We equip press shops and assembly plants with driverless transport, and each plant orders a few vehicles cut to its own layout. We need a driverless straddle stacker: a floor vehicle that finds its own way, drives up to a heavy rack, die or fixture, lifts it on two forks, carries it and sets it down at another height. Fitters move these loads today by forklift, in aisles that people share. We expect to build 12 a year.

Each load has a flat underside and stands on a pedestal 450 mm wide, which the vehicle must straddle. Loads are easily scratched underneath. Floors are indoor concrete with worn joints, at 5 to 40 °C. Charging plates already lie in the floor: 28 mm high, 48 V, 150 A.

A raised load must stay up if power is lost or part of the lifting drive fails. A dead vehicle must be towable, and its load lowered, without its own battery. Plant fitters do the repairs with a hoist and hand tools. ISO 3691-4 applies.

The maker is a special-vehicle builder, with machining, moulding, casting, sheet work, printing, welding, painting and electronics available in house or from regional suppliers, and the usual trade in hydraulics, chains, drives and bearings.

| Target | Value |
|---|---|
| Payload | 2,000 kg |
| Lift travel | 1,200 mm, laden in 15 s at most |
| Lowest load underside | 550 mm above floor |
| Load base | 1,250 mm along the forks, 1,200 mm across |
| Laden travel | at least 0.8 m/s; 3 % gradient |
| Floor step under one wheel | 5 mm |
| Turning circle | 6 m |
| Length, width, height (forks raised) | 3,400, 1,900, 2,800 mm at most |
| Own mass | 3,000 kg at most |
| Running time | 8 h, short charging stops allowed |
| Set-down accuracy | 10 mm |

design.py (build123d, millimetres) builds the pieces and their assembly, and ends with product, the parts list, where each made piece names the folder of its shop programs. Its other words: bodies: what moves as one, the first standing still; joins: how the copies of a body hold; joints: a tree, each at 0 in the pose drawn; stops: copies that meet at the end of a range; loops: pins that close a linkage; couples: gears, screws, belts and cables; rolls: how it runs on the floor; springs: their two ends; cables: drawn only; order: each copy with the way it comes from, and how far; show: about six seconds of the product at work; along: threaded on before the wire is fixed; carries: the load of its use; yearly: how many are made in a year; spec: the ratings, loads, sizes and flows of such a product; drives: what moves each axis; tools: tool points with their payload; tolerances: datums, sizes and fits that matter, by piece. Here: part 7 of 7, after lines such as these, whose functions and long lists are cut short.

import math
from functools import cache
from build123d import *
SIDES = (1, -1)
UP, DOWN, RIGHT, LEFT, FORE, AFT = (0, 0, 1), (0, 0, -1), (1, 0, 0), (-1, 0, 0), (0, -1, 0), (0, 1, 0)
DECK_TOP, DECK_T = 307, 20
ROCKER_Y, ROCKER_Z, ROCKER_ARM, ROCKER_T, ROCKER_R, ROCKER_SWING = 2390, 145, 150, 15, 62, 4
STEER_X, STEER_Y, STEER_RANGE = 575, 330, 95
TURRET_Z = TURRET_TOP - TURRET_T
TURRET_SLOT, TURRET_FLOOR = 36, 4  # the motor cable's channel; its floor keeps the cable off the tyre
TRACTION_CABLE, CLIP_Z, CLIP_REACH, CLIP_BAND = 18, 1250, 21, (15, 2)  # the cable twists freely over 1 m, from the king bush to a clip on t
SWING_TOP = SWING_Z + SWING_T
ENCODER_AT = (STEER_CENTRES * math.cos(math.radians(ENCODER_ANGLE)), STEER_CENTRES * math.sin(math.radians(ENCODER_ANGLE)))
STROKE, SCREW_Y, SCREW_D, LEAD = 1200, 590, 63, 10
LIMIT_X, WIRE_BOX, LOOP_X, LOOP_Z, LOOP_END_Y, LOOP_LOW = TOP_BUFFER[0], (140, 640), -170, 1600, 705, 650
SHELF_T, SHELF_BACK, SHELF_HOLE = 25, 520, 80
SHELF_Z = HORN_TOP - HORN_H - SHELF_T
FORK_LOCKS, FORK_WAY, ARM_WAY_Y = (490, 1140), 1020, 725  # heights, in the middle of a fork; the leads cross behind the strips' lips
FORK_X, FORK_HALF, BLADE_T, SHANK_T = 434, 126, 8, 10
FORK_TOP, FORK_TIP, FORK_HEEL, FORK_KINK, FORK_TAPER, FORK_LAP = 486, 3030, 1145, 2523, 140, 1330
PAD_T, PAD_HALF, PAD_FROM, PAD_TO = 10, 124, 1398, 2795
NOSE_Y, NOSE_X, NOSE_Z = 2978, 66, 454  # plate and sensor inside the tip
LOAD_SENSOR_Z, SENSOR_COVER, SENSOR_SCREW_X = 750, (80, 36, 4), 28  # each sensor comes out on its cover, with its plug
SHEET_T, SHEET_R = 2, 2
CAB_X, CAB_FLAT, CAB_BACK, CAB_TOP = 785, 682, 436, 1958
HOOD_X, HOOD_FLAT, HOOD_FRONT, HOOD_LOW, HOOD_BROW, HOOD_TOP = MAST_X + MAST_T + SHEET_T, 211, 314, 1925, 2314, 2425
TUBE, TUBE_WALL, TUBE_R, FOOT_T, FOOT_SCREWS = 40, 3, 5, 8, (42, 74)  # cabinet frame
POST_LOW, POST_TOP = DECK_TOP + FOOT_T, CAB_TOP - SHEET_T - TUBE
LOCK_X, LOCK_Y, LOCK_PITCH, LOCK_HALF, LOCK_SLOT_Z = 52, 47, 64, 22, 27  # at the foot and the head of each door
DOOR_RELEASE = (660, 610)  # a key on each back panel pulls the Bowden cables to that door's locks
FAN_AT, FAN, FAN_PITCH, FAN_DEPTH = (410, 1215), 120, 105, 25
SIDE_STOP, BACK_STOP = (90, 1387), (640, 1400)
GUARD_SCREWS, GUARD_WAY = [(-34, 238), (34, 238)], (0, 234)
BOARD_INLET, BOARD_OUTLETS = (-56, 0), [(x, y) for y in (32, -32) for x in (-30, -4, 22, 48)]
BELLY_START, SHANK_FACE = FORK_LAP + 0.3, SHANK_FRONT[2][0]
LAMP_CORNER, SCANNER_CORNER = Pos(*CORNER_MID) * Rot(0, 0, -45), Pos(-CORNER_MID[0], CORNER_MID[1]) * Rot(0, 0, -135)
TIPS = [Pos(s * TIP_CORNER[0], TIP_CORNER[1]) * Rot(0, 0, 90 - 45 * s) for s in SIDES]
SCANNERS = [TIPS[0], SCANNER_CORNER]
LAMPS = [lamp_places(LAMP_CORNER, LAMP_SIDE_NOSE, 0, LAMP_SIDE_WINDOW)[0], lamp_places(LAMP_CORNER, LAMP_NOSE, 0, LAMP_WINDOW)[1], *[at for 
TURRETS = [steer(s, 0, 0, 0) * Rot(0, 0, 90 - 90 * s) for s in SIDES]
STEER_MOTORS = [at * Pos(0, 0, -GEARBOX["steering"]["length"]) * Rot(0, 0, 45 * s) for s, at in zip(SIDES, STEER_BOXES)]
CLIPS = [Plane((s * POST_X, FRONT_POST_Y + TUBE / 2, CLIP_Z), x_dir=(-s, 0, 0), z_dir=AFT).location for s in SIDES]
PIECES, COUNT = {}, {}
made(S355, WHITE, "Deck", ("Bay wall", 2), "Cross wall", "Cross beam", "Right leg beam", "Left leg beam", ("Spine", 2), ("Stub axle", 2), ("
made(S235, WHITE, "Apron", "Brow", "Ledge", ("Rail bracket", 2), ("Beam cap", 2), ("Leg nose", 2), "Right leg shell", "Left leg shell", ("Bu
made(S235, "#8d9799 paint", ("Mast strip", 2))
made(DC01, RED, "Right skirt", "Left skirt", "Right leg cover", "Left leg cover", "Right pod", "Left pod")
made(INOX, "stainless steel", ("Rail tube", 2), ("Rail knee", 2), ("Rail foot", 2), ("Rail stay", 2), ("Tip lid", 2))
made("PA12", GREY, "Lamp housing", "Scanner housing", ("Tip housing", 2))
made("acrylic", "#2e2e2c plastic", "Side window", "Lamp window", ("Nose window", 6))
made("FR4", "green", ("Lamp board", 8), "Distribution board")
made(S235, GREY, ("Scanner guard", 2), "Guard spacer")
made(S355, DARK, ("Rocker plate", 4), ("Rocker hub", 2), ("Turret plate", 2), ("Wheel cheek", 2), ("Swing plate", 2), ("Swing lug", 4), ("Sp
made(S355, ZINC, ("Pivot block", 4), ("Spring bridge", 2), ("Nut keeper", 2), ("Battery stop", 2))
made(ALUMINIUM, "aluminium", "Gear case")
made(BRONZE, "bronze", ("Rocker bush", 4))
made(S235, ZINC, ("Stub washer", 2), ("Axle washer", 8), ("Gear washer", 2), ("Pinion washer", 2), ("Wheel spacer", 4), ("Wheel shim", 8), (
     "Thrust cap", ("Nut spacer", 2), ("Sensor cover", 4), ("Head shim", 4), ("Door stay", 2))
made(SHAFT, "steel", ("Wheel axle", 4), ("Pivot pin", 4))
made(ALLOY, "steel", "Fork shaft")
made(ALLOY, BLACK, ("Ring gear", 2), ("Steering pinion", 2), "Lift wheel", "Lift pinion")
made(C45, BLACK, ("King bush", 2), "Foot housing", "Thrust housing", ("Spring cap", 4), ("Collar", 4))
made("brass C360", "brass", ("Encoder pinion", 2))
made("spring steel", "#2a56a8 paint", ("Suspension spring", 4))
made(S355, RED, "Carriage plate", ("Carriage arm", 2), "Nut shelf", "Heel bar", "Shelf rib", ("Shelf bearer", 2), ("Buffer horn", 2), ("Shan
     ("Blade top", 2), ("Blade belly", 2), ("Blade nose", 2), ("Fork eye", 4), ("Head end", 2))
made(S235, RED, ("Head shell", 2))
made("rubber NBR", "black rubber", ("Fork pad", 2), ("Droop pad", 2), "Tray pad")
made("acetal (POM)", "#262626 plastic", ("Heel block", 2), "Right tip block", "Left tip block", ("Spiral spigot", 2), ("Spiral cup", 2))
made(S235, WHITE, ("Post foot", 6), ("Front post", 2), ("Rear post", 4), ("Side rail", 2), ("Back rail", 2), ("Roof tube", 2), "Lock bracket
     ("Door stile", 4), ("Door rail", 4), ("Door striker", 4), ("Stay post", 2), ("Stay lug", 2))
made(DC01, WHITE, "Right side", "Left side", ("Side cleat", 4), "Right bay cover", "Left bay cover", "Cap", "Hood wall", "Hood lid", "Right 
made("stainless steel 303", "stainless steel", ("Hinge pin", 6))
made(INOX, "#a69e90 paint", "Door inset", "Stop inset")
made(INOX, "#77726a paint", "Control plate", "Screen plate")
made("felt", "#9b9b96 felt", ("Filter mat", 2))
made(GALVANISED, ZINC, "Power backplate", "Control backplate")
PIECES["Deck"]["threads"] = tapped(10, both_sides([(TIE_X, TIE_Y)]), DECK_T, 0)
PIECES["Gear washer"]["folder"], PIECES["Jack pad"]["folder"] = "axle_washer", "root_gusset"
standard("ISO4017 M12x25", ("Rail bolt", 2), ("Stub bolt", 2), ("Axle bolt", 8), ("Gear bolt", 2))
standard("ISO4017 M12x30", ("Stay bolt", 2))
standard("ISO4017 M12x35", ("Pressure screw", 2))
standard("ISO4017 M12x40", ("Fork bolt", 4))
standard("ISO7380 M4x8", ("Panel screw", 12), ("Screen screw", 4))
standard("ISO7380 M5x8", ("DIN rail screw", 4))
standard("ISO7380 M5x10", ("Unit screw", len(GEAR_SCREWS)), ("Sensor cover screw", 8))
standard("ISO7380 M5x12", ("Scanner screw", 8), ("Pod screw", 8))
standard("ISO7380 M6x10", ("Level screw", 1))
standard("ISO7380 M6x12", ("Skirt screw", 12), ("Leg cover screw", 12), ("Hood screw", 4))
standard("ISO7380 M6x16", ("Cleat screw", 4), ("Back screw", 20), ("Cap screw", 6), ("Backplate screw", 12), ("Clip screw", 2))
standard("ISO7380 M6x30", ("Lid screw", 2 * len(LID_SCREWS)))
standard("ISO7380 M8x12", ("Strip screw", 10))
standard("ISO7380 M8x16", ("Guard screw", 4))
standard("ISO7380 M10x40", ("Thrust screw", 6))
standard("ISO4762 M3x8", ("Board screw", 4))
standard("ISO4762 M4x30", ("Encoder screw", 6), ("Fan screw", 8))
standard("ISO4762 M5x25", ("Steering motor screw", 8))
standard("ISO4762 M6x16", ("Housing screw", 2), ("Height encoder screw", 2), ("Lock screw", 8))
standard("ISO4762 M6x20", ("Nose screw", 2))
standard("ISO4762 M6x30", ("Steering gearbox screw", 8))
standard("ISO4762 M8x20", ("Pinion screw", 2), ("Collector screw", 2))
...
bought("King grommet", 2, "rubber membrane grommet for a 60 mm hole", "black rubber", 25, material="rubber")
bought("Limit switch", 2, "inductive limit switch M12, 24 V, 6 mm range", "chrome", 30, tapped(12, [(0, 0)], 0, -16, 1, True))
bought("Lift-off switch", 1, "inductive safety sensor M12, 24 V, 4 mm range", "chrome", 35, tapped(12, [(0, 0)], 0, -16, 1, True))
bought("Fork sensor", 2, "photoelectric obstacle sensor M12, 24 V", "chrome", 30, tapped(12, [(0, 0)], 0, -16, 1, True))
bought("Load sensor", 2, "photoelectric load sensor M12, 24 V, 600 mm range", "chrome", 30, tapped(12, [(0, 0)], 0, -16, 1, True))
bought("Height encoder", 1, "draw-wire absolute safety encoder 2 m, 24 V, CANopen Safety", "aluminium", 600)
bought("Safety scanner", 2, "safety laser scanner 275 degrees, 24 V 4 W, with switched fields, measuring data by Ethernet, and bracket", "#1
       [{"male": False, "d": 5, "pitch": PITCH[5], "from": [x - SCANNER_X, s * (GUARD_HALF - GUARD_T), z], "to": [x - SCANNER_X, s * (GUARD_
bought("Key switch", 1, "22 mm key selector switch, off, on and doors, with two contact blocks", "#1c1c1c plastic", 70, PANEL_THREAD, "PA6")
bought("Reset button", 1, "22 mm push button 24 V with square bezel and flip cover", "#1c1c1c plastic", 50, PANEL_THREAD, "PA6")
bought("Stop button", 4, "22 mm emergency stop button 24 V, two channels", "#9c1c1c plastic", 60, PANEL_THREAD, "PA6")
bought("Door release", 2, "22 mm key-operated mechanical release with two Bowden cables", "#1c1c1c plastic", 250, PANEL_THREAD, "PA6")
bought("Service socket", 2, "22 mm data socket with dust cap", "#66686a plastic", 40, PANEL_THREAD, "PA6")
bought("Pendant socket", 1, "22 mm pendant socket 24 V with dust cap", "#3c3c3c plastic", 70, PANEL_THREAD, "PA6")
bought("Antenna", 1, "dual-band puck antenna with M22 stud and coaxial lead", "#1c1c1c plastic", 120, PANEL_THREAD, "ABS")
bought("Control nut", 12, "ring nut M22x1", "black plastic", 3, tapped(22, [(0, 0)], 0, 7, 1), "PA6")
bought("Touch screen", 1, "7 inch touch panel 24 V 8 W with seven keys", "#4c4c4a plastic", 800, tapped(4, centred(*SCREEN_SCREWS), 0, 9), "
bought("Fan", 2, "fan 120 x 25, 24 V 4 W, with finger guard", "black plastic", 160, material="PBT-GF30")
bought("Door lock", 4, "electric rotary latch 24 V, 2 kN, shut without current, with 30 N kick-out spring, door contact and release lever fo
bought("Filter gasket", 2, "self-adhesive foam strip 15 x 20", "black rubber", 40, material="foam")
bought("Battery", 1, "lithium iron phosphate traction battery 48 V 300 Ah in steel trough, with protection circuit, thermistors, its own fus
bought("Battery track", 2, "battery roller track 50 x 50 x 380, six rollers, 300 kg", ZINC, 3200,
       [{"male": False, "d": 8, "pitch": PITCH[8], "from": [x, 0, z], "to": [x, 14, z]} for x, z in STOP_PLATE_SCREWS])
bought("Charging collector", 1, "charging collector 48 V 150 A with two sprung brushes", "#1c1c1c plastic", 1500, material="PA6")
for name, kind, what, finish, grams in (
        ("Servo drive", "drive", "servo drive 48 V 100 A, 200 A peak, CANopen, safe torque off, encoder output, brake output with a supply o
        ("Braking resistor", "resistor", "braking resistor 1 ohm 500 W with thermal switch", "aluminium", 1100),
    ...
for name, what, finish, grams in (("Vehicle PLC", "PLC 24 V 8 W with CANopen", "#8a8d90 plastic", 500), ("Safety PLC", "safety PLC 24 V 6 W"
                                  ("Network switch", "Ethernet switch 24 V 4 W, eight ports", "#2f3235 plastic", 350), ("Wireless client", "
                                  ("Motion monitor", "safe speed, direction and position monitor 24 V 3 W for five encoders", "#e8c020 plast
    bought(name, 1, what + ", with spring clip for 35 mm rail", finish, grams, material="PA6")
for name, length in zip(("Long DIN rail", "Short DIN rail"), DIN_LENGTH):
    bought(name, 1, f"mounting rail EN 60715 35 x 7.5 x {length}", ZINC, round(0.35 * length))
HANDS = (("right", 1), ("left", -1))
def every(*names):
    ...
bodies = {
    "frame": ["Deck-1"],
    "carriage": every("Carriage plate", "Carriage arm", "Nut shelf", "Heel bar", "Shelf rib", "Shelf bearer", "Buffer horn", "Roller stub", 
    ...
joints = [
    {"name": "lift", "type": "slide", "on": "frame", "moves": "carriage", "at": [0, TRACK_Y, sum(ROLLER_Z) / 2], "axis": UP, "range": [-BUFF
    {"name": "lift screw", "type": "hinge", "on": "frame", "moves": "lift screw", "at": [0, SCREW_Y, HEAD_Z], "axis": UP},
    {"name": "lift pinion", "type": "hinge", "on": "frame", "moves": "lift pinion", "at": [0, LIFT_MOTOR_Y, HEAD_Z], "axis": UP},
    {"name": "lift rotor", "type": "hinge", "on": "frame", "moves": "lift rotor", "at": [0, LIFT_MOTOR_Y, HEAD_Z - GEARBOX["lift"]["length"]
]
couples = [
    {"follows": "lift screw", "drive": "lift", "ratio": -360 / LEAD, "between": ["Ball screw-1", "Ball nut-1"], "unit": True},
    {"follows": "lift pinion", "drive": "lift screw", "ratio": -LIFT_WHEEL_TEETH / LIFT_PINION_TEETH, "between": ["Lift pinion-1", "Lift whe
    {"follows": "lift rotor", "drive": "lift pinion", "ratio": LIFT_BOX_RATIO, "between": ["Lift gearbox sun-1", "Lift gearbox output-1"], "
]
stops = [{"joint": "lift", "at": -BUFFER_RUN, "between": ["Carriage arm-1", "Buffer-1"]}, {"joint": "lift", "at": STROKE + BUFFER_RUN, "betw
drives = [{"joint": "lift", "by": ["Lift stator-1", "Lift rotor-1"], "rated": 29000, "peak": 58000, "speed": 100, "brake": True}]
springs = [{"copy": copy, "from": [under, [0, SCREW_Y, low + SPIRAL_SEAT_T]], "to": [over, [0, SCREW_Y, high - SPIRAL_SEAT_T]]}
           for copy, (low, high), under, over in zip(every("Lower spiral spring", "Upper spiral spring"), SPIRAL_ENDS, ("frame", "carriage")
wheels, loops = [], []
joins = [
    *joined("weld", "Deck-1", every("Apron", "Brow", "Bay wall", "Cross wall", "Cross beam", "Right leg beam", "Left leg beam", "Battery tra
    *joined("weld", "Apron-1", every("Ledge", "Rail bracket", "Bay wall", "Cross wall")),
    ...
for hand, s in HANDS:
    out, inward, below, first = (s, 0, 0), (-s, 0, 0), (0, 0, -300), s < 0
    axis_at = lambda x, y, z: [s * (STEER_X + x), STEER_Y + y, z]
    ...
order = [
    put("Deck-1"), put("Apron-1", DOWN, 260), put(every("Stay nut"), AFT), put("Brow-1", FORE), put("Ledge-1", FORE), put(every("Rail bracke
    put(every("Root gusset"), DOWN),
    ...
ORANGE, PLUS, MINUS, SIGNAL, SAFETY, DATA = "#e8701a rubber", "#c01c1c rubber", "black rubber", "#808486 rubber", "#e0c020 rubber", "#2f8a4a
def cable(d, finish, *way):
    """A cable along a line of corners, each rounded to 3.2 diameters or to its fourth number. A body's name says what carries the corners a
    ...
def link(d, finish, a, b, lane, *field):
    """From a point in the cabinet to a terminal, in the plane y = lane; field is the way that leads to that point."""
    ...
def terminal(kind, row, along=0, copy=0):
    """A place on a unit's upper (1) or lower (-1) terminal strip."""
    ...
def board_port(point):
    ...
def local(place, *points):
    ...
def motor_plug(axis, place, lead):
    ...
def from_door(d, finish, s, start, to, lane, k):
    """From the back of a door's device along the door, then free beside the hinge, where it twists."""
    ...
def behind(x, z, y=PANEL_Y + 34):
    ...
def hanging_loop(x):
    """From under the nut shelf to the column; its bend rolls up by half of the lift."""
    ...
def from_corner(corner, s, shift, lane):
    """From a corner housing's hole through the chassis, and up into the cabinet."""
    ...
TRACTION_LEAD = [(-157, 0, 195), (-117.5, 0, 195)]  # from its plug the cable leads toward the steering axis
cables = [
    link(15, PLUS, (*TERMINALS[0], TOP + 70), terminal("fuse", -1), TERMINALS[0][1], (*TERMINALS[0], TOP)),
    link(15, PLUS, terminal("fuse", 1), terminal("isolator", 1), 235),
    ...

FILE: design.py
for (hand, s), k in zip(HANDS, range(2)):
    tip, corner, lane = TIPS[k], (LAMP_CORNER, SCANNER_CORNER)[k], 160 + 8 * k
    axis, plug = (s * STEER_X, STEER_Y), motor_plug("steering", STEER_MOTORS[k], 50)
    fork_x, channel_z, bend = s * FORK_X, TURRET_Z + TURRET_FLOOR + TRACTION_CABLE / 2, 3 * TRACTION_CABLE
    clip = local(CLIPS[k], (CLIP_REACH, 0, TRACTION_CABLE / 2 + CLIP_BAND[1] + 1))[0]
    drive = terminal("drive", -1, 10, 4 - 4 * k)
    encoder = s * (STEER_X + ENCODER_AT[0]), STEER_Y + ENCODER_AT[1]
    cables += [
        cable(TRACTION_CABLE, ORANGE, f"{hand} turret", *[(*p, bend) for p in local(TURRETS[k], *TRACTION_LEAD, (TRACTION_LEAD[-1][0] + 24, 0, channel_z), (0, 0, channel_z))], f"{hand} swing", (*axis, 420), "frame", (*axis, 560, 150),
              (*clip[:2], 820, 150), clip, (*clip[:2], drive[2]), *[(drive[0], clip[1], drive[2])] * (s < 0), drive),
        *[cable(5, "black plastic", (s * DOOR_RELEASE[0], CAB_BACK - 34, DOOR_RELEASE[1] + rise), (s * DOOR_RELEASE[0], 52, DOOR_RELEASE[1] + rise, 50), (s * 335, 52, DOOR_RELEASE[1] + rise, 50), (s * 335, 52, z, 50), (s * (LOCK_X + LOCK_HALF), 52, z))
          for rise, z in ((-3, DECK_TOP + 30), (3, POST_TOP - FOOT_T - 30))],  # Bowden cables from the release to the locks
        link(11, ORANGE, (plug[1][0], lane - 30, 650), terminal("drive", -1, 10, 3 - 2 * k), lane - 30, f"{hand} swing", *plug, "frame", (*plug[1][:2], 650)),
        link(6, SAFETY, (s * 490, 230 - 120 * (s > 0), 675), terminal("monitor", -1, -15 * k), 230 - 120 * (s > 0), f"{hand} swing", (*encoder, SWING_TOP + 60), (*encoder, 440), (s * 490, 405, 465), "frame", (s * 490, 405, 675)),
        link(5, SAFETY, (s * BACK_STOP[0], 90, BACK_STOP[1] - 50), terminal("safety", -1, 12 - 10 * k), 90, *[(s * BACK_STOP[0], CAB_BACK - 24, BACK_STOP[1] - drop) for drop in (9.5, 50)]),
        from_door(4, SIGNAL, s, behind(s * (FAN_AT[0] + 58), FAN_AT[1] + 40, SHEET_T + FAN_DEPTH), board_port(BOARD_OUTLETS[6 + k]), 172, 6),
    ]
    to_tip = [*[(s * (FORK_X + NOSE_X), y, NOSE_Z) for y in (NOSE_Y - 22, 2300)], (fork_x, 1500, NOSE_Z), (fork_x, 880, NOSE_Z)]
    for n, start in enumerate((to_tip, [(fork_x, y, LOAD_SENSOR_Z) for y in (SHANK_FACE - 28, 886)])):
        loop, z = LOOP_X + s * (2 + 4 * n), FORK_WAY + 3 - 6 * n
        cables.append(link(4, SIGNAL, (loop, 230, LOOP_Z), terminal("plc", 1, 42 - 10 * k - 30 * n), 230, "carriage", *start, (*start[-1][:2], z), (fork_x, ARM_WAY_Y, z), (loop, ARM_WAY_Y, z),
                           (loop, LOOP_END_Y, SHELF_Z + SHELF_T + 10), *hanging_loop(loop), (loop, 545, LOOP_Z)))
    for n, (z, away) in enumerate(((DECK_TOP + 30, 700), (POST_TOP - FOOT_T - 30, 1830))):
        cables.append(link(4, SAFETY, (s * 320, 100 + 6 * k, away), terminal("safety", 2 * n - 1, -32 - 10 * k), 100 + 6 * k, (s * (LOCK_X + LOCK_HALF), 40, z), (s * 320, 40, z), (s * 320, 40, away)))
    way = from_corner(SCANNERS[k], s, 0, lane + 50)
    cables.append(link(7, SAFETY, way[-1], terminal("safety", -1, -12 - 10 * k), lane + 50, *local(SCANNERS[k], (50, *GUARD_WAY)), *way))
    way = [(x + 4.5, y + 4.5, z - 4.5) for x, y, z in from_corner(SCANNERS[k], s, 0, lane + 60)]
    cables.append(link(6, DATA, way[-1], terminal("switch", -1, 4 + 10 * k), way[-1][1], *local(SCANNERS[k], (50, 0, GUARD_WAY[1] - 6.5)), *way))
    for n, (place, side) in enumerate((place, side) for place in (tip, corner) for side in SIDES):
        lamp, way = LAMPS[(2 + 2 * k if place is tip else 6 * k) + (side < 0)], from_corner(place, s, 5.5 * side, lane + 22 + 4 * n)
        inside = local(lamp, (0, 0, -6), (0, 0, -48 if lamp is LAMPS[0] else -58))  # the side window stands nearer
        cables.append(link(4, SIGNAL, way[-1], terminal("plc", -1, 2 - 5 * (4 * k + n)), lane + 22 + 4 * n, *inside, *local(place, (26, 5.5 * side, GUARD_WAY[1]), (-12, 5.5 * side, GUARD_WAY[1])), *way))

PIVOT_TURN = round(math.degrees(math.atan2(ROCKER_Y - STEER_Y, STEER_X)))  # both drive wheels square to the point between the rockers

product = {
    "name": "Straddle lift AGV",
    "yearly": 12,
    "pieces": PIECES,
    "bodies": bodies,
    "joins": joins,
    "joints": joints,
    "stops": stops,
    "loops": loops,
    "couples": couples,
    "springs": springs,
    "drives": drives,
    "rolls": {"along": AFT, "wheels": wheels},
    "tools": [{"on": "Fork pad-1", "at": [0, (PAD_FROM + PAD_TO) / 2, FORK_TOP + PAD_T], "payload_kg": 2000}],
    "carries": [{"on": every("Fork pad"), "newtons": 19620}],
    "cables": cables,
    "order": order,
    "tolerances": {"together": [["Ring gear", "Turret plate"]]},
    "show": [
        {"move": {"roll": 700}, "seconds": 1.2},
        {"move": {"lift": STROKE}, "seconds": 1.8},
        {"move": {"lift": 150, "right steering": -PIVOT_TURN, "left steering": PIVOT_TURN}, "seconds": 1.4},
        {"move": {"right steering": 0, "left steering": 0}, "seconds": 0.6},
        {"move": {"roll": 0}, "seconds": 1.2},
        {"move": {"lift": 0}, "seconds": 0.5},
    ],
    "spec": {
        "size": [None, None, HOOD_TOP], "grams": 2500000, "volts": 48, "watts": 1800, "run_hours": 8,
        "work": [{"drive": "lift", "by": "motor", "out": "lift", "travel": STROKE, "newtons": 19620, "rated": drives[0]["rated"]}],
    },
}
